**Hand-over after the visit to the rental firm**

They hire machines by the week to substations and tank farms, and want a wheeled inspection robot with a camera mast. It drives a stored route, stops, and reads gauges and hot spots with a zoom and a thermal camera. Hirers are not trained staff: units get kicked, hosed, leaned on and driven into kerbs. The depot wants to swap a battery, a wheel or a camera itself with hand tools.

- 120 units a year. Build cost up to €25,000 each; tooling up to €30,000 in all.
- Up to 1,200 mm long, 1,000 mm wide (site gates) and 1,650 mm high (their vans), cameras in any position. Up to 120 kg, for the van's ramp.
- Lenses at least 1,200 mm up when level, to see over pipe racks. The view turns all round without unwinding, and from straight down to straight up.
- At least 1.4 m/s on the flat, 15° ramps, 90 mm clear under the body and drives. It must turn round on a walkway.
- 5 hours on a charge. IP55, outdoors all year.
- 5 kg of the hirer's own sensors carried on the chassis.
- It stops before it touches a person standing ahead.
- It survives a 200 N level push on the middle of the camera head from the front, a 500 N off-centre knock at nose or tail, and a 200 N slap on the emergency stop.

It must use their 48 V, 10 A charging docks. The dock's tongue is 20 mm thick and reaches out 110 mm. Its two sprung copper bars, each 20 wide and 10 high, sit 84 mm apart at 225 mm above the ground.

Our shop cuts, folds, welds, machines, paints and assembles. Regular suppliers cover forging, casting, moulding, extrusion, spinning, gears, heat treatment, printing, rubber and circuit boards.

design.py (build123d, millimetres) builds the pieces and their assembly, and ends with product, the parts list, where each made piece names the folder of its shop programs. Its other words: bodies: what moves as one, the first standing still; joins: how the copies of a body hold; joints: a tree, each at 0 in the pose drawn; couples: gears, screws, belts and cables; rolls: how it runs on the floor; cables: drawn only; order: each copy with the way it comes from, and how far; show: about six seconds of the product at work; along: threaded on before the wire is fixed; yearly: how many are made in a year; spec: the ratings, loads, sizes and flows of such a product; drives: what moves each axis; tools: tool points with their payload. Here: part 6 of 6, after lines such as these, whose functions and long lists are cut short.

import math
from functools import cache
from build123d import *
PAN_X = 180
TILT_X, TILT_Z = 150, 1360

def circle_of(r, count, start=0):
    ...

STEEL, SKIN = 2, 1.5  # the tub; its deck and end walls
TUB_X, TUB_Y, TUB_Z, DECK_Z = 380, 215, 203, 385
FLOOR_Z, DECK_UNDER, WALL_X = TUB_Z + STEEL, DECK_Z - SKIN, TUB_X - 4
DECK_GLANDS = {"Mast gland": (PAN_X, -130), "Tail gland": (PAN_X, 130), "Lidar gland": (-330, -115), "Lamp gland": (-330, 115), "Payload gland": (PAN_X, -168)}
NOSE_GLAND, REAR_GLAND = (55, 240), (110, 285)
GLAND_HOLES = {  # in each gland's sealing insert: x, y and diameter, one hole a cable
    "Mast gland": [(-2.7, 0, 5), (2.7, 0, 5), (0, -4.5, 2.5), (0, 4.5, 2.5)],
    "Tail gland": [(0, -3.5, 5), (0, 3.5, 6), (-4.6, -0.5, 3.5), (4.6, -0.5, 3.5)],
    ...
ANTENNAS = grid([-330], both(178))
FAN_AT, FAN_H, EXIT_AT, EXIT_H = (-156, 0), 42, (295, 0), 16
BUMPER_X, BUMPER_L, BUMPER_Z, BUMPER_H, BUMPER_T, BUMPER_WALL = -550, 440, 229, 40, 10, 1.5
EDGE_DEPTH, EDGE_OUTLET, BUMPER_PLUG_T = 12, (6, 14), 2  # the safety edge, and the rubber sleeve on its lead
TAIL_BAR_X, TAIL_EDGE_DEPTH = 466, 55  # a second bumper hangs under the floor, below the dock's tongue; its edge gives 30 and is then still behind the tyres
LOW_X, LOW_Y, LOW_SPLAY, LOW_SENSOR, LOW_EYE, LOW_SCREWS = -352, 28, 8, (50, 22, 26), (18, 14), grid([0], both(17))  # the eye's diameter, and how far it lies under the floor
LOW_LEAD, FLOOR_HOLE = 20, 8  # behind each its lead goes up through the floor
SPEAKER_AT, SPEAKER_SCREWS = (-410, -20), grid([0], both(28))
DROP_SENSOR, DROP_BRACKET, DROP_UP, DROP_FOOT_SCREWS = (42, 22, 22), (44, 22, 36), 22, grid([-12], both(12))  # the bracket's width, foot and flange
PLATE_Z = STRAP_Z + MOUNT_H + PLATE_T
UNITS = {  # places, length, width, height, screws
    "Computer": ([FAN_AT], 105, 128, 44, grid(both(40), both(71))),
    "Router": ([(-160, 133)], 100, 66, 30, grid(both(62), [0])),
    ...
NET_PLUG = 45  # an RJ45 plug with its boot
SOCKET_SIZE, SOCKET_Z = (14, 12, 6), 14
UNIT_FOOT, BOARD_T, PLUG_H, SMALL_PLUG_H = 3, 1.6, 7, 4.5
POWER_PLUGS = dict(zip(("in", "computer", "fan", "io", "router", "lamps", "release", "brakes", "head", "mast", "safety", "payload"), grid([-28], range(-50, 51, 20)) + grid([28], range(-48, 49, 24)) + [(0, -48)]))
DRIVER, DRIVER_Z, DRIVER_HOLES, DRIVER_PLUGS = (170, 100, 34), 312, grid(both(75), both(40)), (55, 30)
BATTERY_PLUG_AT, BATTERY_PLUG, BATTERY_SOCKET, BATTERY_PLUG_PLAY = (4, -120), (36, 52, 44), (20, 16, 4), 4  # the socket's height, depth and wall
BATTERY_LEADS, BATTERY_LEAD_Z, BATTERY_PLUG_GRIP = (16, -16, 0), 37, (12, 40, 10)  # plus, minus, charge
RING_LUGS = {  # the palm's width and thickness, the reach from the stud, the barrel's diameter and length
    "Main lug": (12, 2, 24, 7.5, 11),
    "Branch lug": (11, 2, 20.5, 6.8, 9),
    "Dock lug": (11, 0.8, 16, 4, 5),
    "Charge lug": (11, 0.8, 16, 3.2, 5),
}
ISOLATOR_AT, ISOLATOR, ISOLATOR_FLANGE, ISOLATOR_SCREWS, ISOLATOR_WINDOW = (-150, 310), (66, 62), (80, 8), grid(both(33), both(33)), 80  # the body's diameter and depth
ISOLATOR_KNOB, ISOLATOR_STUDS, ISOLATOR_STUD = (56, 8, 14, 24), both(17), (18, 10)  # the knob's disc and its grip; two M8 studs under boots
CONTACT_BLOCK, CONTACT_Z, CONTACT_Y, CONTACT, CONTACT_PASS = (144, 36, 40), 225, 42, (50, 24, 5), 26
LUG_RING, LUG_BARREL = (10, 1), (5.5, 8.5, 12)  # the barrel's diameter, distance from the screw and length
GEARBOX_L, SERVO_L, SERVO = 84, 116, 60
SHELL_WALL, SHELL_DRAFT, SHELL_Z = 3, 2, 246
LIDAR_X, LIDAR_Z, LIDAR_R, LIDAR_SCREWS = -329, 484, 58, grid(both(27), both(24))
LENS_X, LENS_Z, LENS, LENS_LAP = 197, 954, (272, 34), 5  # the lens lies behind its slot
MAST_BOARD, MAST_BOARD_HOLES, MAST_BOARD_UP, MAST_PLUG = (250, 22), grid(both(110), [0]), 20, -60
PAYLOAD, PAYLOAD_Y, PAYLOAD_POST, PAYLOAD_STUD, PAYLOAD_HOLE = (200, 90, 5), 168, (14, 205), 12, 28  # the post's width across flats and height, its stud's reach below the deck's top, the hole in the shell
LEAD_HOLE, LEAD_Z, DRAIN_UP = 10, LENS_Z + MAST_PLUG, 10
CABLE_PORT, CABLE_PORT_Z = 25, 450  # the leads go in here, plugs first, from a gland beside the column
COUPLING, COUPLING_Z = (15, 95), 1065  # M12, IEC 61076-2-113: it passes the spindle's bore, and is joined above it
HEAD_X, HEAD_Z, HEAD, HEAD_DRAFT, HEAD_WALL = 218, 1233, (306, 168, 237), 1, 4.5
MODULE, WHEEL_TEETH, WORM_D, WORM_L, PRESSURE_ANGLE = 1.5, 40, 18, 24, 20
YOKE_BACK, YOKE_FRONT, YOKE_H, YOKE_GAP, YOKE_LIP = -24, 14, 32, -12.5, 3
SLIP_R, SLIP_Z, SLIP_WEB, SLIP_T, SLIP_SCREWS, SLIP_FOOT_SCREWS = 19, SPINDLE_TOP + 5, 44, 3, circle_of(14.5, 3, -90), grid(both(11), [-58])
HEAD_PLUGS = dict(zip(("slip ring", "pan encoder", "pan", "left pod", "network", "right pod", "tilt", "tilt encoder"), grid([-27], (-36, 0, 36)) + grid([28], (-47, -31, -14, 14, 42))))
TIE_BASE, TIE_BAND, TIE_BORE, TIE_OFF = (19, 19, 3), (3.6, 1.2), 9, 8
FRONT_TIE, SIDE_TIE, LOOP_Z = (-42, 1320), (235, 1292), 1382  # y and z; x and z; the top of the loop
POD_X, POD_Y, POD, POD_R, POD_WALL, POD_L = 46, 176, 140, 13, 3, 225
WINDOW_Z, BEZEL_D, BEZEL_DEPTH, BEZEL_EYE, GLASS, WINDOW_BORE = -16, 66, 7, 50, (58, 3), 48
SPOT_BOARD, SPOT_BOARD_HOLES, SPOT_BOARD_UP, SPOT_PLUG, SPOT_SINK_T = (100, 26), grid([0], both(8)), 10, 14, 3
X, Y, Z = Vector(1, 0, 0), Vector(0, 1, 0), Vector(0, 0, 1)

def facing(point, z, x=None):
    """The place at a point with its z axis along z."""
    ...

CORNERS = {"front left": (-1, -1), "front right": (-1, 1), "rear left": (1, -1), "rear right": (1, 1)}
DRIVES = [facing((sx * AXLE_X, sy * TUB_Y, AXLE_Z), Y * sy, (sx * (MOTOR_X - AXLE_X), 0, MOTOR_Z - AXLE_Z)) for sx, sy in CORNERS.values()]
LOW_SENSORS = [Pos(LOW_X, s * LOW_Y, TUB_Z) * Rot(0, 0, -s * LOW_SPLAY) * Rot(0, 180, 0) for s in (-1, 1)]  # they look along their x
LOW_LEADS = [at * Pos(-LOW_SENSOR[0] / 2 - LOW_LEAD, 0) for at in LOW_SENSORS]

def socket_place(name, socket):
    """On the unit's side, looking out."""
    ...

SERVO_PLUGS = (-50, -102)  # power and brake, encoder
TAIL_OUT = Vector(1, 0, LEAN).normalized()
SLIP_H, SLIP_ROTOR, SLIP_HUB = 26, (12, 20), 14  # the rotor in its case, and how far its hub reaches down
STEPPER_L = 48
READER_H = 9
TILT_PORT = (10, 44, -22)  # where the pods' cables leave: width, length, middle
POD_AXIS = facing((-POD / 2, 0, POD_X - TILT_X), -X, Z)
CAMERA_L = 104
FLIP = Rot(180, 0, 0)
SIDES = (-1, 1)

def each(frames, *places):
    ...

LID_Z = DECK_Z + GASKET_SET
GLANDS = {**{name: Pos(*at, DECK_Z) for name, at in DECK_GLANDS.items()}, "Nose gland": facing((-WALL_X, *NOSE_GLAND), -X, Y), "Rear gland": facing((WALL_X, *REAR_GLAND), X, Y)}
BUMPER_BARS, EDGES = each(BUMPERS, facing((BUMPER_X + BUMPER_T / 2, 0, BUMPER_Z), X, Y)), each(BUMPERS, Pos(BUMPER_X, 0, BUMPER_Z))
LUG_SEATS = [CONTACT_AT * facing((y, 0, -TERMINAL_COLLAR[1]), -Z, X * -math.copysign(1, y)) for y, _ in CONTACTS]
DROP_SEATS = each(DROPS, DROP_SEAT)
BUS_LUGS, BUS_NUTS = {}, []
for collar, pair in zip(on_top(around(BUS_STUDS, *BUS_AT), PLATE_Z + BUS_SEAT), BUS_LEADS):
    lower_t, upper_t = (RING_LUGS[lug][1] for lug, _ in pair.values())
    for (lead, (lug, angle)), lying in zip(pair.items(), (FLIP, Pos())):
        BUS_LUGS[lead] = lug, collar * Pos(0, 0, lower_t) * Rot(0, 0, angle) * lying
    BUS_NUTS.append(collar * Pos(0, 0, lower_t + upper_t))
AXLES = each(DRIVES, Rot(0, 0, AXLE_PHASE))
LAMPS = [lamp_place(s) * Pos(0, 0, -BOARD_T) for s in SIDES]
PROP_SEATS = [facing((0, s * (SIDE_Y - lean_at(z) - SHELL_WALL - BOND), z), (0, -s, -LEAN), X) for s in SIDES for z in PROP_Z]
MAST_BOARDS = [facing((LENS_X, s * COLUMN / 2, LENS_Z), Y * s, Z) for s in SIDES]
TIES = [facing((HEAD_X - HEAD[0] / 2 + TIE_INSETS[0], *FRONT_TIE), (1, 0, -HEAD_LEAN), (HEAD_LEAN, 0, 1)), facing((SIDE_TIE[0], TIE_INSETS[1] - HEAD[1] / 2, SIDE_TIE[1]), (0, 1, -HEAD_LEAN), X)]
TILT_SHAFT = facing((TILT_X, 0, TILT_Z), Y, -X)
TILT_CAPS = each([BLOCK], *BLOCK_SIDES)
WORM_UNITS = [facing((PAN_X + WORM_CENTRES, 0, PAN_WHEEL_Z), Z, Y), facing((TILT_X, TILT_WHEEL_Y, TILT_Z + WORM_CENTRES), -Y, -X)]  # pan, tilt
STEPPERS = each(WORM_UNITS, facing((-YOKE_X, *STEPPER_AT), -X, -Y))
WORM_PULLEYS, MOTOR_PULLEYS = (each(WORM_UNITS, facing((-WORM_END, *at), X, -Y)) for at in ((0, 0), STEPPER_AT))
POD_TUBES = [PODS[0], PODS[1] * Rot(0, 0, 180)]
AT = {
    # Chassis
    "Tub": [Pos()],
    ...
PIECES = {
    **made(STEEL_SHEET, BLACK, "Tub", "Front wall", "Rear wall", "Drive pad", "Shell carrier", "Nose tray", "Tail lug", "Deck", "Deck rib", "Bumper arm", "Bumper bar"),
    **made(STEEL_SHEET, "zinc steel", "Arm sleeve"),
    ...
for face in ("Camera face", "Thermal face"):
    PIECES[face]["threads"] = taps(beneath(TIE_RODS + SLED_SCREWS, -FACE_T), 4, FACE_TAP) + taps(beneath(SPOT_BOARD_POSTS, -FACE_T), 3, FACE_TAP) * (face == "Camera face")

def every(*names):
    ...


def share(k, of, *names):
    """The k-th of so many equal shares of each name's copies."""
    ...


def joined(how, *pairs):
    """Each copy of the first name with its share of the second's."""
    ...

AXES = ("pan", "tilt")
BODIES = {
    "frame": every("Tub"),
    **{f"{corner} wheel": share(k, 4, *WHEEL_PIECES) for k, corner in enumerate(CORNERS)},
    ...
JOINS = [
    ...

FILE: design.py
    *joined("glue", ("Left lamp lens", "Shell"), ("Right lamp lens", "Shell"), ("Front reflector", "Shell"), ("Rear reflector", "Shell"), ("Lens tape", "Upper mast cover"), ("Mast lens", "Lens tape"), ("Spot glass", "Camera face")),
    *joined("glue", ("Prop clip", "Shell"), ("Cable tie", "Head block"), ("Breather", "Head base"), ("Desiccant", "Pod back"), ("Collimator", "Spot board"), ("Cover cushion", "Mast shelf")), *joined("clamp", ("Prop clip", "Shell prop")),
    *joined("snap", ("Lidar grommet", "Lidar stand"), ("Mast grommet", "Mast column"), ("Column grommet", "Mast column"), ("Lamp grommet", "Lamp cup"), ("Floor grommet", "Tub")),
    # Bedded in silicone, which a blade parts again
    ["Camera face-1", "Pod tube-1", "glue"], ["Thermal face-1", "Pod tube-2", "glue"], ["Slip ring rotor-1", "Pan spindle-1", "glue"],
    ["Lamp cup-1", "Left lamp lens-1", "glue"], ["Lamp cup-2", "Right lamp lens-1", "glue"],
    # The bolted faces of chain cases, pinion cups, axle housings, mast foot, payload posts, head base, pan housing, tilt caps and trunnions take flange sealant, which is not drawn
]


def hinge(name, on, moves, place, axis, **more):
    return {"name": name, "type": "hinge", "on": on, "moves": moves, "at": list(place.position), "axis": list(axis), **more}


def z_of(place):
    return Plane(place).z_dir


WHEELS = [f"{corner} wheel" for corner in CORNERS]
JOINTS = [
    *[hinge(name, "frame", name, at, -Y) for name, at in zip(WHEELS, AT["Tyre"])],
    *[hinge(f"{corner} pinion", "frame", f"{corner} pinion", at, -Y) for corner, at in zip(CORNERS, AT["Motor sprocket"])],
    hinge("pan", "frame", "head", AT["Pan spacer"][0], Z),
    hinge("tilt", "head", "pods", TILT_SHAFT, Y, range=[-90, 90]),
    *[hinge(f"{axis} worm", "head", f"{axis} worm", at, z_of(at)) for axis, at in zip(AXES, AT["Worm"])],
    *[hinge(f"{axis} rotor", "head", f"{axis} rotor", at, z_of(at)) for axis, at in zip(AXES, MOTOR_PULLEYS)],
]
COUPLES = [
    *[{"follows": f"{corner} pinion", "drive": f"{corner} wheel", "between": share(k, 4, "Motor sprocket", "Axle sprocket"), "belt": f"Chain-{k + 1}"} for k, corner in enumerate(CORNERS)],
    *[{"follows": f"{axis} worm", "drive": axis, "ratio": WHEEL_TEETH, "between": share(k, 2, "Worm", "Worm wheel")} for k, axis in enumerate(AXES)],
    *[{"follows": f"{axis} rotor", "drive": f"{axis} worm", "between": share(k, 2, "Motor pulley", "Worm pulley"), "belt": f"Belt-{k + 1}"} for k, axis in enumerate(AXES)],
]
DRIVEN = [
    # 0.64 N m x 20 x 19 / 13 x 0.91; 3000 rpm at the servo is 103 rpm at the wheel, 1.6 m/s
    *[{"joint": name, "by": share(k, 4, "Servo motor", "Gearbox shaft"), "rated": 17, "peak": 45, "speed": 615, "brake": True} for k, name in enumerate(WHEELS)],
    # 0.25 N m at speed, 0.45 at rest, x 2 x 40 x 0.35 through the worm. There is no brake: the worm, with 4.8 degrees of lead, locks itself
    *[{"joint": axis, "by": share(k, 2, "Stepper", "Stepper shaft"), "rated": 6, "peak": 12, "speed": speed, "brake": True} for k, (axis, speed) in enumerate(zip(AXES, (60, 40)))],
]


# ---------------------------------------------------------------- order of assembly


def put(copies, way=Z, travel=60, **more):
    """One step: copies, a name for all its copies, or a group's @name."""
    copies = copies if isinstance(copies, list) else [copies] if copies[0] == "@" else every(copies)
    return {"put": copies, "from": list(way), "travel": travel, **more}


def fed(copy, *path):
    """A copy that comes in round corners; the moves run from its place outward."""
    return {"put": [copy], "path": [list(move) for move in path]}


def in_turn(way, travel, *names):
    return [put(name, way, travel) for name in names]


def singly(name, travel):
    """Each copy along its own axis."""
    return [put([copy], z_of(at), travel) for copy, at in zip(every(name), AT[name])]


def group(name, *steps):
    return {"group": name, "steps": list(steps)}


def rings(name, k):
    return [f"{name} bearing {ring} ring-{k + 1}" for ring in ("inner", "outer")]


def wheel_drive(k, corner):
    out, side = z_of(DRIVES[k]), Plane(AXLES[k]).x_dir
    on = lambda way, travel, *names: [put(share(k, 4, name), way, travel) for name in names]
    return [
        group(f"{corner} cover", *on(out, 60, "Axle housing"), put(rings("Axle", 2 * k + 1), out, 40), *on(out, 20, "Housing circlip", "Axle seal"), *on(-out, 30, "Case cover", "Housing screw")),
        group(f"{corner} axle", *on(out, 60, "Axle"), put(rings("Axle", 2 * k), -out, 30), put([f"Axle key-{2 * k + 1}"], side, 20), *on(out, 190, "Axle sprocket", "Axle sleeve")),
        group(
            f"{corner} drive", *on(out, 60, "Chain case"), *on(-out, 20, "Case dowel"), put(share(k, 4, "Servo motor", "Gearbox", "Gearbox shaft"), -out, 60), *on(out, 50, "Gearbox screw", "Motor sprocket", "Pinion stub", "Sprocket screw"),
            put(rings("Pinion", k), out, 15), put(f"@{corner} axle", out, 60), *on(out, 40, "Chain shoe"), *on(z_of(AT["Chain shoe"][k]), 40, "Tension screw", "Tension nut", "Grease nipple"), {"put": share(k, 4, "Chain"), "in_place": "threaded"},
            *on(out, 30, "Cover dowel"), put(f"@{corner} cover", out, 170), *on(out, 30, "Cover screw", "Pinion cup", "Cup screw"), *on(out, 70, "Seal sleeve"), put([f"Axle key-{2 * k + 2}"], side, 20), *on(out, 70, "Hub", "Hub nut")),
        put(f"@{corner} drive", out, 230),
        *on(out, 70, "Case bolt"),
    ]


def wheel(k, corner):
    out = z_of(DRIVES[k])
    on = lambda way, travel, *names: [put(share(k, 4, name), way, travel) for name in names]
    return [
        group(f"{corner} rim", *on(out, 60, "Inner rim"), *on(-out, 80, "Rim nut")),
        group(f"{corner} wheel", *on(out, 60, "Tyre"), put(f"@{corner} rim", -out, 140), *on(-z_of(AT["Tyre valve"][k]), 12, "Tyre valve"), *on(out, 60, "Outer rim", "Hub cap", "Rim screw")),
        put(f"@{corner} wheel", out, 130), *on(out, 50, "Wheel bolt"),
    ]


def worm_drive(k, axis):
    unit = Plane(WORM_UNITS[k])
    on = lambda way, travel, *names: [put(share(k, 2, name), way, travel) for name in names]
    return [
        group(f"{axis} worm", *on(Z, 60, "Worm"), put(rings("Worm", 2 * k), -unit.x_dir, 40), put(rings("Worm", 2 * k + 1), unit.x_dir, 20)),
        group(
            f"{axis} drive", *on(Z, 60, "Worm yoke"), *on(unit.z_dir, 30, "Encoder reader", "Reader screw"), *on(-unit.x_dir, 70, "Worm shim"), put(f"@{axis} worm", -unit.x_dir, 70), *on(-unit.x_dir, 40, "Motor plate", "Motor plate screw"),
            *on(-unit.y_dir, 20, "Mesh plunger"), put(share(k, 2, "Stepper", "Stepper shaft"), unit.x_dir, 40), *on(-unit.x_dir, 30, "Stepper screw", "Worm pulley", "Motor pulley"), *on(-unit.y_dir, 15, "Worm pulley screw", "Motor pulley screw"),
            {"put": share(k, 2, "Belt"), "in_place": "wound"}),
    ]


def pod(k, side, face, window, camera):
    inward = z_of(POD_TUBES[k] * POD_AXIS)
    on = lambda way, travel, *names: [put(share(k, 2, name), way, travel) for name in names]
    spots = [put("Spot glass", -X, 20), *in_turn(X, 30, "Spot standoff", "@spot lamps", "Spot heat sink", "Spot board screw")] if k == 0 else []
    return [
        group(f"{side} back", *on(Z, 60, "Pod back"), *on(-X, 20, "Desiccant")),
        group(
            f"{side} optics", put(face), *on(-X, 20, "Window seal"), put(window, -X, 20), *on(-X, 20, "Bezel"), *spots, *on(X, 30, "Camera sled", "Sled screw"),
            put(camera, X, 120), *on(-Z, 20, "Camera screw"), *on(X, 30, "Tie rod")),
        group(f"{side} pod", *on(Z, 60, "Pod tube"), *on(inward, 30, "Trunnion", "Trunnion screw", "Stop pin"), put(f"@{side} optics", -X, 250), *on(X, 30, "Back nut", "Pod gasket"), put(f"@{side} back", X, 30), *on(X, 30, "Sealing washer", "Dome nut")),
        *on(-X, 15, "Trunnion key"), put(f"@{side} pod", -inward, 40), *on(X, 40, "Trunnion set screw"),
    ]


def tilt_cap(k):
    out = z_of(TILT_CAPS[k])
    return [
        group(f"tilt cap {k + 1}", put(share(k, 2, "Tilt cap")), put(rings("Tilt", k), -out, 25), put(share(k, 2, "Tilt seal"), out, 15)),
        put(f"@tilt cap {k + 1}", out, 55), put(share(k, 2, "Tilt cap screw"), out, 35),
    ]


def lamp(k, lens):
    back = -z_of(LAMPS[k])
    on = lambda *names: [put(share(k, 2, name), back, 30) for name in names]
    return [group(lens.lower(), put(lens), *on("Lamp board", "Lamp screw", "Lamp cup", "Lamp grommet"))]


def drop_sensor(k, corner):
    back = z_of(DROP_SEATS[k])
    on = lambda way, travel, name: put(share(k, 4, name), way, travel)
    return [group(f"{corner} sensor", on(Z, 60, "Sensor bracket"), on(Z, 50, "Sensor nut"), on(back, 30, "Drop sensor"), on(-back, 20, "Sensor screw")), put(f"@{corner} sensor", Z, 60)]


def bumper(k, end, edge, inward):
    on = lambda way, travel, name: put(share(k, 2, name), way, travel)
    plugs = singly("Bumper plug", 15)[2 * k : 2 * k + 2]
    return [group(f"{end} bumper", on(Z, 60, "Bumper bar"), on(inward, 20, "Bumper arm"), on(inward, 55, "Arm sleeve"), *plugs, put(edge, -inward, 20)), put(f"@{end} bumper", -inward, 180)]


def prop(k, place):
    ends = share(k, 4, "Prop clip")
    return [group(f"{place} prop", put(share(k, 4, "Shell prop")), put(ends[:1], -X, 130), put(ends[1:], X, 130))]


PROPS = [f"{height} {side}" for side in ("left", "right") for height in ("lower", "upper")]


def mast_light(k):
    return [put(share(k, 2, name), z_of(MAST_BOARDS[k]), 30) for name in ("Mast grommet", "Mast light standoff", "Mast light board", "Mast light screw")]

def steps(make, *columns):
    return [step for k, row in enumerate(zip(*columns)) for step in make(k, *row)]


# Service: the isolator is turned off from outside. With the payload plates off and its four screws out the shell slides up the mast, its leads paying out of their loops, and stands on a
# prop at each corner, clear of both hatches. Under the front lid the battery's plug is pulled first, which leaves every lead dead; the fuse lies beside it. The
# electronics plate then lifts out after the busbar's three nuts and four screws, the battery's straps come off, and the pack is lifted out by its own. A wheel comes off with four bolts, a
# whole drive with four more; chains are tensioned and greased from outside. The head's lid opens both drives and the board, and leaves the meshes as they are;
# the head is unbolted through the plugged hole in its base, and lifts until its coupling shows above the neck. A pod is unplugged at the board, its two ties
# are cut with the bridge lifted, and it comes off with one set screw, drawing its plugs through the tilt shaft; its camera slides out of the back on its sled.
ORDER = [
    # Chassis
    put("Tub"), *in_turn(Z, 200, "Battery stud", "Floor nut", "Tail nut"), *[put([copy], -z_of(at), 30) for copy, at in zip(every("Drive pad"), DRIVES)], *in_turn(Z, 200, "Front wall", "Rear wall"), *in_turn(-X, 20, "Wall nut", "Isolator nut"),
    *singly("Gland nut", 20)[len(DECK_GLANDS) :], *[put([copy], Plane(at).x_dir, 30) for copy, at in zip(every("Shell carrier"), AT["Shell carrier"])], put("Nose tray", -X, 40), put("Tail lug", X, 40),
    group("deck", put("Deck"), *in_turn(-Z, 40, "Deck nut", "Deck rib", "Weld nut", "Antenna nut"), put(every("Gland nut")[: len(DECK_GLANDS)], -Z, 40)), put("@deck"),
    *[group(f"driver {k + 1}", put(share(k, 2, "Servo driver")), put(share(k, 2, "Driver stud"), X * s, 20)) for k, s in enumerate(SIDES)],
    fed("@driver 1", X * 200, Z * 150), fed("@driver 2", X * -40, Z * 150), *singly("Driver nut", 20), *singly("Driver screw", 20),
    *[put(name, z_of(at), 20) for name, at in GLANDS.items()], put("Antenna", Z, 20), put("Exit filter", -Z, 30), put(share(1, 2, "Vent screw"), -Z, 30),
    *steps(wheel_drive, CORNERS),
    *steps(bumper, ("nose", "tail"), ("Safety edge", "Tail edge"), (X, -X)), put("Bumper bolt", -Z, 50), put("Bumper nut", Z, 25),
    put("Speaker", Z, 50), *steps(drop_sensor, CORNERS), put("Tray screw", -Z, 20), *in_turn(-Z, 20, "Floor grommet", "Low sensor", "Low sensor screw"),
    put(every("Isolator contacts", "Isolator knob"), X, 90), put("Isolator screw", X, 20),
    group("contacts", put("Contact block"), put("Terminal post", -X, 50), *in_turn(X, 30, "Charge contact", "Terminal screw"), *in_turn(-X, 30, "Contact seal", "Cable lug", "Lug screw")), put("@contacts", X, 30), put("Contact block screw", X, 50),
    # Battery and electronics, through the front hatch
    *in_turn(Z, 200, "Battery tray", "Battery"),
    group("straps", put("Battery strap"), put("Rubber pad", -Z, 20), put("Rubber mount", Z, 20), put("Lower mount screw", -Z, 20)), put("@straps", Z, 200), put("Strap nut", Z, 200),
    group("electronics", put("Electronics plate"), put("Plate nut", -Z, 10), *in_turn(Z, 60, *UNITS, "Unit screw", "Power board standoff", "Power board", "Power board screw", "Minus busbar"), put("Busbar screw", -Z, 20)), put("@electronics", Z, 80), put("Upper mount screw", Z, 70),
    *[put([copy], Z, 20) for copy in every(*RING_LUGS)], put("Busbar nut", Z, 50), put("Battery plug", Z, 80),
    group("front lid", put("Front lid"), put("Lid nut", -Z, 10), put("Filter fan"), put(share(0, 2, "Vent screw"))),
    *in_turn(Z, 30, "Front gasket", "Rear gasket", "Lid spacer", "@front lid", "Rear lid", "Lid screw"),
    group("pedestal", put("Lidar pedestal"), put("Pedestal sleeve", Z, 70)),
    group("lidar", put("Lidar stand"), *in_turn(Z, 30, "Lidar grommet", "@pedestal", "Lidar"), put("Lidar screw", -Z, 80)), put("@lidar"), put("Stand screw", Z, 200),
    group("column", put("Mast column"), put("Mast shelf", -Z, 120), put("Mast foot", -Z, 20), put("Mast top", Z, 20), put("Foot dowel", -Z, 20), put("Column grommet", -Y, 15)), put("@column"), put("Mast bolt", Z, 40),
    *in_turn(Z, 60, "Payload stud", "Payload post"),
    # Shell
    *steps(lamp, ("Left lamp lens", "Right lamp lens")), *steps(prop, PROPS),
    group("brackets", put("Shell bracket"), put("Bracket nut", Z, 15)),
    group(
        "shell", put("Shell"), put("Hood", (-1, 0, 1), 60), *[fed(copy, X * -30, Z * -280) for copy in every("Rail tape", "Tail rail")], put("@brackets", -Z, 140), *in_turn(-X, 110, "@left lamp lens", "@right lamp lens"),
        *[put(share(k, 2, name), Y * s, 20) for k, s in enumerate(SIDES) for name in ("Front reflector", "Rear reflector")],
        put(every("Stop button", "Stop mushroom"), TAIL_OUT, 30), *in_turn(TAIL_OUT, 30, "Charge socket", "Release key", "Reset button", "Supply socket"),
        *in_turn(-TAIL_OUT, 20, "Stop contacts", "Socket nut", "Release contacts", "Reset contacts"), *[put(f"@{place} prop", z_of(at), 30) for place, at in zip(PROPS, PROP_SEATS)]),
    put("@shell", Z, 950), put("Shell screw", -Z, 45), *in_turn(Z, 60, "Payload plate", "Payload screw"),
    *steps(wheel, CORNERS),
    # Mast
    *in_turn(Z, 50, "Cover guide", "Cover cushion"), *in_turn(Z, 700, "Lower mast cover", "Guide washer", "Lower cover screw"), *mast_light(0), *mast_light(1),
    group("upper cover", put("Upper mast cover"), *[fed(copy, z_of(at) * -30, Z * -340) for name in ("Lens tape", "Mast lens") for copy, at in zip(every(name), AT[name])]), put("@upper cover", Z, 430), *in_turn(Z, 30, "Upper cover screw", "Neck"),
    group("spindle", put("Pan spindle"), put("Pan collar", Z, 130), put("Spindle screw", -Z, 20)), put("@spindle", Z, 30), put("Head bolt", Z, 70),
    # Head
    group(
        "head base", put("Pan housing"), put("Pan seal", -Z, 15), put(rings("Pan", 0), Z, 50), *in_turn(Z, 40, "Pan spacer", "Pan sleeve"), put(rings("Pan", 1), Z, 30), put("Pan circlip", Z, 15),
        *in_turn(-Z, 30, "Head base", "Pan housing screw"), *in_turn(Z, 15, "Base plug", "Breather")),
    put("@head base", Z, 110), fed("Wheel key-1", (0, 6, 0), (0, 0, 60)), put(["Worm wheel-1"], Z, 70), put(["Encoder ring-1"], Z, 40), put("Pan nut", Z, 20),
    *steps(worm_drive, AXES),
    group("pan post", put("@pan drive"), *in_turn(X, 30, "Pan post", "Pan yoke screw")), put("@pan post", X, 60), put("Post screw", Z, 90),
    # The mast's lead is drawn up through the spindle, joined to the slip ring's, and let down again
    *in_turn(Z, 110, "Slip ring bracket", "Slip bracket screw"), put("Head coupling", Z, 280), put(every("Slip ring case", "Slip ring rotor"), Z, 40), put("Slip ring screw", Z, 40),
    group("block", put("Head block"), *singly("Cable tie", 40)),
    *in_turn(Z, 250, "@block", "Block screw", "Head board standoff", "Head board", "Head board screw"),
    group("tilt shaft", put("Tilt shaft"), put(["Encoder ring-2"], Y, 100), put(["Wheel key-2"], -X, 15), put(["Worm wheel-2"], Y, 90), put("Tilt circlip", Y, 60)), put("@tilt shaft", Y, 220),
    *tilt_cap(0), *tilt_cap(1),
    group("spot lamps", put("Spot board"), put("Collimator", -X, 30)),
    *steps(pod, ("left", "right"), ("Camera face", "Thermal face"), ("Camera window", "Thermal window"), ("Zoom camera", "Thermal camera")),
    # The pods' leads are tied and plugged into the board before the bridge goes in
    group("tilt bridge", put("@tilt drive"), *in_turn(Z, 70, "Tilt riser", "Tilt shim", "Tilt bridge", "Tilt yoke screw")), put("@tilt bridge", Z, 110), put("Bridge screw", Z, 30),
    group("sealed lid", put("Head lid"), put("Lid seal", -Z, 10)), put("@sealed lid", Z, 20), put("Head lid screw", Z, 20),
]


# ---------------------------------------------------------------- cables


def cable(d, finish, start, end, *via, body="frame", bend=3.3):
    """From the plug at start to the plug at end, both looking out along their z, in straight runs and bends of so many diameters' radius."""
    r, through = bend * d, []
    points = [start.position, *(Vector(p) for p in via), end.position]
    ways = [(q - p).normalized() for p, q in zip(points, points[1:])]
    for p, a, b in zip(points[1:], ways, ways[1:]):
        reach = r * math.tan(math.radians(a.get_angle(b)) / 2)
        through += [(p - a * reach, a), (p + b * reach, b)] if reach > 0.1 else []
    through = [(points[0], ways[0]), *through, (points[-1], ways[-1])]
    on = body if callable(body) else lambda p: body
    return {"d": d, "finish": f"{finish} rubber", "through": [[on(p), [round(v, 2) for v in p], [round(v, 3) for v in way]] for p, way in through]}


def off(place, distance):
    return tuple((place * Pos(0, 0, distance)).position)


def socket(unit, name, k=0):
    return AT[unit][k] * socket_place(unit, name) * Pos(0, 0, SOCKET_SIZE[2])


def power_plug(name):
    return AT["Power board"][0] * Pos(*POWER_PLUGS[name], BOARD_T + PLUG_H)


def head_plug(name):
    return AT["Head board"][0] * Pos(*HEAD_PLUGS[name], BOARD_T + PLUG_H)


def bus_lug(lead):
    name, at = BUS_LUGS[lead]
    _, _, reach, d, _ = RING_LUGS[name]
    return at * facing((reach, 0, d / 2), X)


def driver_plug(sx, y, above):
    return facing((sx * (WALL_X - SKIN - DRIVER[2]), y, DRIVER_Z + (DRIVER_PLUGS[1] if above else -DRIVER_PLUGS[1])), -X * sx)


def behind(name, depth, x=0, y=0, k=0):
    return AT[name][k] * Pos(x, y, -depth) * FLIP


LANE_Z, LANE_Y, LOW_LANE_Z, UNIT_Z = 371, 86, 338, PLATE_Z + SOCKET_Z  # over the units, between them, under the deck's ribs
PLUS, MINUS, CHARGE = (AT["Battery plug"][0] * facing((BATTERY_PLUG[0] / 2, y, BATTERY_LEAD_Z), X) for y in BATTERY_LEADS)
PACK_DEPTH = 47 - SHELL_WALL


def from_board(name, d, end, *via, finish="black"):
    """Up out of a plug of the power board, then along."""
    plug = power_plug(name)
    return cable(d, finish, plug, end, (plug.position.X, plug.position.Y, LANE_Z), *via)


def rise(gland, hole, low=LOW_LANE_Z, high=435):
    """Up through a hole of a gland in the deck."""
    (x, y), (dx, dy, _) = DECK_GLANDS[gland], GLAND_HOLES[gland][hole]
    return (x + dx, y + dy, low), (x + dx, y + dy, high)


def to_tail(hole):
    """Up through the tail's gland, and in a loop over the deck that pays out when the shell is raised."""
    low, high = rise("Tail gland", hole, 335)
    z = 405 + 6 * hole
    return low, high, (-40, high[1], z), (-40, 195, z), (280, 195, z)


def from_safety(name, d, end, *via):
    """Out of a terminal of the safety controller that looks at the power board, up, then along."""
    plug = socket("Safety controller", name)
    foot = Vector(off(plug, 3.4 * d))
    return cable(d, "yellow", plug, end, foot, (foot.X, foot.Y, UNIT_Z + 7 * d), *via)


def power_cables():
    fuse_in, fuse_out, converter = socket("Main fuse", "in"), socket("Main fuse", "out"), socket("Converter", "in")
    (first_in, first_out), (second_in, second_out) = ([socket("Contactor", name, k) for name in ("in", "out")] for k in (0, 1))
    switch = [behind("Isolator contacts", ISOLATOR[1] + ISOLATOR_STUD[1], y) for y in ISOLATOR_STUDS]
    yield cable(6, "red", PLUS, fuse_in, off(PLUS, 73), off(fuse_in, 29))
    for start, end in zip((fuse_out, first_in), switch):
        yield cable(6, "red", start, end, off(start, 21), (140, end.position.Y, LOW_LANE_Z), (255, end.position.Y, LOW_LANE_Z), off(end, 22))
    yield cable(6, "red", first_in, converter, off(first_in, 22), (88, -92, UNIT_Z), (-60, -72, UNIT_Z), off(converter, 22))
    yield cable(6, "red", first_out, second_in, off(first_out, 22), off(second_in, 22))
    yield cable(6, "red", second_out, driver_plug(1, 0, True), (95, 49, 343), (290, 0, 342))
    yield cable(6, "red", second_out, driver_plug(-1, 0, True), off(second_out, 22), (88, LANE_Y, 363), (-230, LANE_Y, 363), (-280, 0, 342))
    bus = {lead: bus_lug(lead) for lead in BUS_LUGS}
    yield cable(7.5, "black", MINUS, bus["battery"], off(MINUS, 62), (84, -201, 349), off(bus["battery"], 31))
    yield cable(6, "black", bus["rear driver"], driver_plug(1, 10, True), off(bus["rear driver"], 25), (45, -200, 318), (125, -196, 318), (130, 10, 330), (290, 10, 342))
    yield cable(6, "black", bus["front driver"], driver_plug(-1, 10, True), off(bus["front driver"], 26), (-240, -190, UNIT_Z), (-240, -70, 354), (-290, 10, 342))
    yield cable(6, "black", bus["converter"], converter, off(bus["converter"], 26), (-84, -195, 357), (-82, -72, 357), off(converter, 22))
    dock, passed = socket("Dock diode", "in"), socket("Dock diode", "out")
    for lug in each(LUG_SEATS, Pos(LUG_BARREL[1], 0, LUG_BARREL[2])):
        yield cable(4, "orange", lug, dock, off(lug, 60), (90, -112, CONTACT_Z), (92, -172, LANE_Z + 4), (40, -151, LANE_Z + 4), (-23, -151, LANE_Z + 4), off(dock, 14))
    yield cable(5, "orange", passed, CHARGE, off(passed, 17), (-20, -84, 366), (42, -84, 380), off(CHARGE, 20))
    yield cable(5, "black", passed, bus["dock"], off(passed, 17), (-20, -132, 378), (-66, -180, 378), off(bus["dock"], 38))
    inlet = behind("Charge socket", 13)
    sheathed = (96, -100, 330), (125, 133, 325), *to_tail(1), off(inlet, 60)
    yield cable(6, "orange", CHARGE, inlet, off(CHARGE, 62), *sheathed)
    yield cable(2.5, "black", bus["socket"], inlet, off(bus["socket"], 48), (110, -207, 333), *sheathed, bend=8)  # the minus core, which leaves that cable's sheath behind the plate


def drive_cables():
    for at, (sx, sy) in zip(AT["Servo motor"], CORNERS.values()):
        power, encoder = (at * facing((SERVO / 2 + 7, 0, z), X) for z in SERVO_PLUGS)
        upper, lower = (driver_plug(sx, sy * DRIVER_PLUGS[0], above) for above in (True, False))
        yield cable(8, "orange", power, upper, off(power, 63), off(upper, 25))
        yield cable(5, "green", encoder, lower, off(encoder, 22), (sx * 262, sy * 32, 312), off(lower, 25))
    front, rear = socket("Computer", "can front"), socket("Computer", "can rear")
    yield cable(4, "violet", front, driver_plug(-1, 0, False), off(front, 45), (-310, 0, 282))
    yield cable(4, "violet", rear, driver_plug(1, 0, False), off(rear, 15), (95, 85, 344), (270, 0, 330), (310, 0, 282))
    yield from_board("brakes", 4, driver_plug(1, -10, True), (78, 0, LANE_Z), (92, 0, 342), (290, -10, 342))
    yield from_board("brakes", 4, driver_plug(-1, -10, True), (-40, -LANE_Y, LANE_Z), (-230, -LANE_Y, LANE_Z), (-290, -10, 342))


def to_nose(hole):
    """From the lane beside the computer out through the front wall, and up over the bumper's arms."""
    y, z = (a + b for a, b in zip(NOSE_GLAND, GLAND_HOLES["Nose gland"][hole]))
    return (-280, 100, 300), (-300, y, z), (-420, y, z), (-420, y, 276)


def safety_cables():
    lane, drops = (-250, LANE_Y, LANE_Z), each(DROP_SEATS, Pos(0, 0, DROP_SENSOR[2]))
    board, can = power_plug("safety"), socket("Computer", "can safety")
    yield from_safety("board", 4, board, (board.position.X, board.position.Y, UNIT_Z + 28))
    yield from_safety("can", 3, can, (-150, LANE_Y, 368), (-178, LANE_Y, 368), off(can, 16))
    for k in (0, 1):
        coil = socket("Contactor", "coil", k)
        yield from_safety("coils", 3, coil, (-4, 80, 366), (-4, coil.position.Y, 366), off(coil, 14))
    yield from_safety("front", 3, facing((BUMPER_X + EDGE_OUTLET[1], 0, BUMPER_Z), X), lane, *to_nose(3), (-460, 20, 270), (-460, 0, BUMPER_Z))
    for hole, end in enumerate(drops[:2], 1):
        yield from_safety("front", 3, end, lane, *to_nose(hole), (-400, math.copysign(110, end.position.Y), 276), off(end, 18))
    for at, hole in zip(LOW_SENSORS, LOW_LEADS):
        end = at * facing((-LOW_SENSOR[0] / 2, 0, LOW_EYE[1]), -X)
        yield from_safety("front", 4, end, lane, (-280, 100, 300), off(hole, -45), off(end, LOW_LEAD))
    yield from_safety("front", 3, driver_plug(-1, 10, False), lane, (-310, 10, 282))
    yield from_safety("front", 5, behind("Lidar", 14, y=4), lane, (-290, -100, 340), *rise("Lidar gland", 1, 340, 432), (-275, -112, 432), (-275, 4, 404), (LIDAR_X, 4, 404))
    rear, tail = socket("Safety controller", "rear"), socket("Safety controller", "tail")
    yield cable(3, "yellow", rear, driver_plug(1, 10, False), off(rear, 30), (270, 20, 330), (310, 10, 282))
    left, right = drops[2:]
    edge = EDGES[1] * facing((EDGE_OUTLET[1], 0, 0), X)
    runs = (
        (left, (400, 60, 256), (384, -180, 256), off(left, 12)),
        (right, (400, 160, 258), (384, 195, 256), off(right, 12)),
        (edge, (400, 82, 250), (400, 82, edge.position.Z), off(edge, 32)),
    )
    for (end, *via), (dy, *_) in zip(runs, GLAND_HOLES["Rear gland"]):
        y, z = REAR_GLAND[0] + dy, REAR_GLAND[1]
        yield cable(3, "yellow", rear, end, off(rear, 30), (270, y, 325), (320, y, z), (413, y, z), (413, y, z - 23), *via)
    stop, reset, release = (behind(f"{name} contacts", PACK_DEPTH) for name in ("Stop", "Reset", "Release"))
    yield cable(5, "yellow", tail, stop, off(tail, 25), (140, 127, LOW_LANE_Z), *to_tail(0), off(stop, 45))
    yield cable(3.5, "yellow", tail, reset, off(tail, 25), (140, 130, LOW_LANE_Z), *to_tail(2), off(reset, 35))
    yield from_board("release", 3.5, stop, (0, 0, LANE_Z), (78, 8, LANE_Z), (92, 20, LOW_LANE_Z), (140, 120, LOW_LANE_Z), *to_tail(3), off(stop, 35))
    for a, b in ((stop, release), (reset, release), (release, behind("Charge socket", 13))):
        yield cable(3.5, "yellow", a, b, off(a, 18), off(b, 18 + b.position.X - a.position.X))


def signal_cables():
    feed = socket("Converter", "out")
    yield from_board("in", 5, feed, (-100, -78, LANE_Z), off(feed, 18))
    for name, unit, port, *via in (
        ("computer", "Computer", "supply", (-90, -78, LANE_Z), (-232, -78, LANE_Z)),
        ("io", "Computer", "io", (-90, 78, LANE_Z), (-232, 78, LANE_Z)),
        ("router", "Router", "supply", (-90, 78, LANE_Z), (-150, 78, LANE_Z)),
    ):
        end = socket(unit, port)
        yield from_board(name, 3, end, *via, off(end, 15))
    fan, hub = power_plug("fan"), AT["Filter fan"][0] * Pos(0, 0, 5) * FLIP
    yield cable(2.5, "black", fan, hub, (fan.position.X, fan.position.Y, LID_Z - 6), (*FAN_AT, LID_Z - 6))
    a, b = socket("Router", "computer"), socket("Computer", "net")
    yield cable(4, "blue", a, b, off(a, NET_PLUG + 14), (-45, 80, 365), (-273, 80, 365), off(b, NET_PLUG + 14))
    for side, (x, y) in zip(("left", "right"), ANTENNAS):
        a = socket("Router", side)
        yield cable(3, "black", a, facing((x, y, DECK_Z - 10), -Z), off(a, 45), (x + 30, y, 350), (x, y, 350))
    a = socket("Router", "lidar")
    yield cable(5, "blue", a, behind("Lidar", 14, y=-4), off(a, NET_PLUG + 17), (-42, LANE_Y, LANE_Z), (-250, LANE_Y, LANE_Z), (-290, -106, 340), *rise("Lidar gland", 0, 340, 432), (-268, -118, 432), (-268, -4, 404), (LIDAR_X, -4, 404))
    for k, s in enumerate(SIDES):
        board = behind("Lamp board", SMALL_PLUG_H, k=k)
        loop = (-110, 115, 406 + 5 * k), (-110, 160, 406 + 5 * k), (-300, 160, 413)  # pays out when the shell is raised
        over = [*loop, (-398, 160, 412)] if s > 0 else [*loop, (-370, 160, 412), (-398, 80, 406), (-400, -160, 402)]
        yield from_board("lamps", 4, board, (power_plug("lamps").position.X, LANE_Y, LANE_Z), (-250, LANE_Y, LANE_Z), (-285, 115, 345), *rise("Lamp gland", k, 345, 428), *over, off(board, 30))
    a, speaker = socket("Computer", "io"), AT["Speaker"][0] * Pos(0, 0, 30)
    yield cable(3, "black", a, speaker, off(a, 35), *to_nose(0), (*SPEAKER_AT, 276))
    supply, loop = behind("Supply socket", 13), ((100, -140, 412), (-40, -140, 412), (-40, -195, 412), (280, -195, 412))  # pays out when the shell is raised
    yield from_board("payload", 4, supply, (0, -6, LANE_Z), (78, -6, LANE_Z), (92, -16, LOW_LANE_Z), *rise("Payload gland", 0), *loop, off(supply, 60))


def into_column(hole):
    """Up through the mast's gland and in at the column's port, to where the lead turns upward."""
    low, high = rise("Mast gland", hole, high=CABLE_PORT_Z - GLAND_HOLES["Mast gland"][hole][1])
    return low, high, (high[0], -10, high[2])


def mast_cables():
    def to_head(hole):
        """With 280 of slack wound in the column, so that the coupling reaches above the spindle."""
        *way, (x, y, _) = into_column(hole)
        turns = [(PAN_X + u, v, 560 + 30 * k + 8 * hole) for k, (u, v) in enumerate((circle_of(31, 4, -45) * 4)[:15])]
        return facing((x, 0, COUPLING_Z), -Z), *way, (x, y, CABLE_PORT_Z), (x, y, 510), *turns, (x, 0, COUPLING_Z - 35)

    end, *via = to_head(0)
    yield from_board("head", 5, end, (0, 8, LANE_Z), (72, 8, LANE_Z), (92, -10, LOW_LANE_Z), *via)
    (end, *via), a = to_head(1), socket("Router", "head")
    yield cable(5, "blue", a, end, off(a, NET_PLUG + 7), (-35, 153, LANE_Z), (72, 110, LANE_Z), (92, 95, LOW_LANE_Z), *via)
    yield cable(7, "black", facing((PAN_X, 0, COUPLING_Z + COUPLING[1]), Z), facing((PAN_X, 0, SLIP_Z - SLIP_HUB), -Z))
    for k, s in enumerate(SIDES):
        board = behind("Mast light board", SMALL_PLUG_H, MAST_PLUG, k=k)
        yield from_board("mast", 2.5, board, (0, 11, LANE_Z), (76, 11, LANE_Z), (92, 0, LOW_LANE_Z), *into_column(2 + k), (PAN_X, 0, LEAD_Z - 120), (LENS_X, s * 15, LEAD_Z))


def head_cables():
    def down(name, d, start, *via, body="head", **more):
        plug = head_plug(name)
        return cable(d, "black", start, plug, *via, (plug.position.X, plug.position.Y, Vector(via[-1]).Z), body=body, **more)

    ring = facing((PAN_X, -11, SLIP_Z + 16), -Y)
    yield down("slip ring", 6, ring, off(ring, 48), (235, -59, SLIP_Z + 16))
    motors = each(STEPPERS, Pos(0, 0, -STEPPER_L) * FLIP)
    readers = each(WORM_UNITS, facing((0, YOKE_BACK + 1, (YOKE_H + READER_H) / 2), -Y))
    yield down("pan", 4, motors[0], off(motors[0], 16))
    yield down("pan encoder", 3, readers[0], off(readers[0], 10))
    yield down("tilt", 4, motors[1], off(motors[1], 22), (108, -6, 1444))
    yield down("tilt encoder", 3, readers[1], off(readers[1], 22))
    # The three leads leave the port together at its left end, where they swing past the tilt stepper
    for name, camera, s, aside, lift in (("left pod", "Zoom camera", -1, -1.2, -2.1), ("network", "Zoom camera", -1, -1.2, 2.1), ("right pod", "Thermal camera", 1, 2.4, 0)):
        back, z, port = behind(camera, CAMERA_L, y=lift), TILT_Z + lift, TILT_PORT[2] - TILT_PORT[1] / 2 + TIE_BORE + aside
        front, side = (Vector(off(at, TIE_OFF)) + Vector(-lift, aside, -lift) for at in TIES)
        inside = [off(back, 30), (TILT_X + 40, s * 128, z), (TILT_X, s * 124, z), (TILT_X, port, z), (TILT_X - 26, port, z)]
        loop = [(front.X + 24, front.Y, LOOP_Z + lift), (front.X, front.Y, LOOP_Z + lift), (front.X, front.Y, side.Z), (TILT_X - 10, side.Y, side.Z), side + X * 15]
        yield down(name, 4, back, *inside, *loop, body=lambda p: "pods" if p.Z > TILT_Z - 20 and p.X > TILT_X - 25 else "head", bend=3.6)
    back, board = behind("Zoom camera", CAMERA_L, y=20), behind("Spot board", SMALL_PLUG_H, SPOT_PLUG)
    yield cable(3, "black", back, board, off(back, 20), off(board, 108), body="pods")


# Rails
#   48 V, 60 A, 77 A for seconds: battery > its plug > main fuse > isolator > two contactors in series > both servo drivers. The converter hangs before the contactors. All these leads are 10 mm2.
#     Minus: the plug's pole > one lead of 16 mm2 > minus busbar > a lead of 10 mm2 to each servo driver and to the converter. Each lead has a ring lug of its own.
#   48 V charge, 10 A: the socket, and the two dock contacts through the dock diode and its fuse > the battery's blocked charge port. The contacts are dead off the dock. Below 5 degrees C the pack's heating film takes the current before the cells do.
#     Both return to the minus busbar: the dock by a lead of its own, 2.5 mm2 like its plus, the socket by the second core of its 2 x 1 mm2.
#   24 V, 10 A: converter > 6 x 0.34 mm2 > power board, which fuses computer, router, fan, lamps, head, brake release, safety controller and the hirer's supply socket (1 A) each alone. Only plugs of one circuit are alike.
#   24 V, 2 A each, from the safety controller's outputs: the two contactor coils, the four brakes, the two stepper drivers.
#   12 V, 2 A and 5 V, 0.5 A: made on the head board for cameras and spot lamps, encoders and logic.
# Loads
#   Wheel servos, 6 A, 18 A peak, with their brakes: front and rear driver, one orange cable each; encoders: the green cables; commands: CAN from the computer.
#   Safety controller, by the yellow cables: it feeds and reads lidar, low sensors, both safety edges and drop sensors, and reads two contacts of the stop button, the reset button, the release key,
#   the charge socket's pilot, the contactors' mirror contacts and the wheels' encoders.
#     Stop button, release key, a plug in the socket or a fault in one channel: all four outputs drop, so that all six drives are dead, until the reset button is pressed.
#     Lidar field and low sensors' field, 0.9 m ahead of the bumper at full speed, or a drop sensor: a braked stop, 0.1 s and 0.42 m from 1.6 m/s on wet ground.
#     Forward with the fields muted, to pass close, 0.05 m/s is the limit: the stop takes 5.3 mm, and the nose's edge gives 6.
#     Backward and in docking 0.15 m/s is the limit: the stop takes 17 mm, and the tail's edge gives 30.
#     Either edge: a braked stop, after which only a creep away from it is allowed until it is free.
#   Release key: feeds the brakes alone, so that the robot can be pushed, only while it is held against its spring, and only through the stop button's third
#   contact: letting go, or the button, drops the brakes. With a flat battery it takes 24 V from two poles of the charge socket, by the same two contacts.
#   Router: Ethernet to computer, lidar and head; coaxial cables to the antennas. Speaker: from the computer. Fan: from the power board; 130 W warm its air by 10 K.
#   Head: 24 V, the steppers' switched 24 V and Ethernet up the column to the coupling, and through the spindle to the slip ring; from there to the head board, which drives both steppers (1.5 A) and reads both encoders.
#   Cameras and spot lamps: from the head board through the tilt shaft, with a loop for the half turn. The zoom camera ends the Ethernet, encodes the thermal camera's
#   video too, and commands the head board over RS-485.
# The leads to the shell part at sealed plugs in their loops, which are not drawn
CABLES = [*power_cables(), *drive_cables(), *safety_cables(), *signal_cables(), *mast_cables(), *head_cables()]

product = {
    "name": "Wheeled inspection robot with mast",
    "yearly": 120,
    "pieces": PIECES,
    "bodies": BODIES,
    "joins": JOINS,
    "joints": JOINTS,
    "couples": COUPLES,
    "drives": DRIVEN,
    "rolls": {"along": [-1, 0, 0], "wheels": [[name, tyre] for name, tyre in zip(WHEELS, every("Tyre"))]},
    "tools": [{"on": "Camera face-1", "at": [POD_X, -POD_Y, TILT_Z + WINDOW_Z], "payload_kg": 0}, *[{"on": f"Payload plate-{k + 1}", "at": [PAN_X, s * PAYLOAD_Y, DECK_Z + PAYLOAD_POST[1] + PAYLOAD[2]], "payload_kg": 2.5} for k, s in enumerate(SIDES)]],
    "cables": CABLES,
    "order": ORDER,
    "show": [
        {"light": True, "seconds": 0.3},
        {"move": {"roll": 700}, "seconds": 1.8},
        {"move": {"pan": 70, "tilt": 45}, "seconds": 1.3},
        {"move": {"pan": -70, "tilt": -50}, "seconds": 2},
        {"move": {"pan": 0, "tilt": 0, "roll": 1100}, "seconds": 1.3},
    ],
    "spec": {
        "grams": 90000, "volts": 48, "watts": 190, "ip": 55, "run_hours": 5,
        "flows": [{"of": "air", "bar": 0, "in": [FAN_AT[0] + 30, FAN_AT[1], LID_Z + FAN_H / 2], "out": [*EXIT_AT, TUB_Z - EXIT_H / 2], "bore": 20}],  # the cooling air
        "loads": [  # a push on the head, a knock on each bumper's end, a slap on the stop button
            {"on": "Head block-1", "newtons": 200, "way": [1, 0, 0], "at": [HEAD_X - HEAD[0] / 2, 0, TILT_Z]},
            {"on": "Bumper bar-1", "newtons": 500, "way": [1, 0, 0], "at": [BUMPER_X, BUMPER_L / 2 - 20, BUMPER_Z]},
            {"on": "Bumper bar-2", "newtons": 500, "way": [-1, 0, 0], "at": [TAIL_BAR_X, BUMPER_L / 2 - 20, EDGES[1].position.Z]},
            {"on": "Stop mushroom-1", "newtons": 200, "way": [-1, 0, 0]},
        ],
    },
}
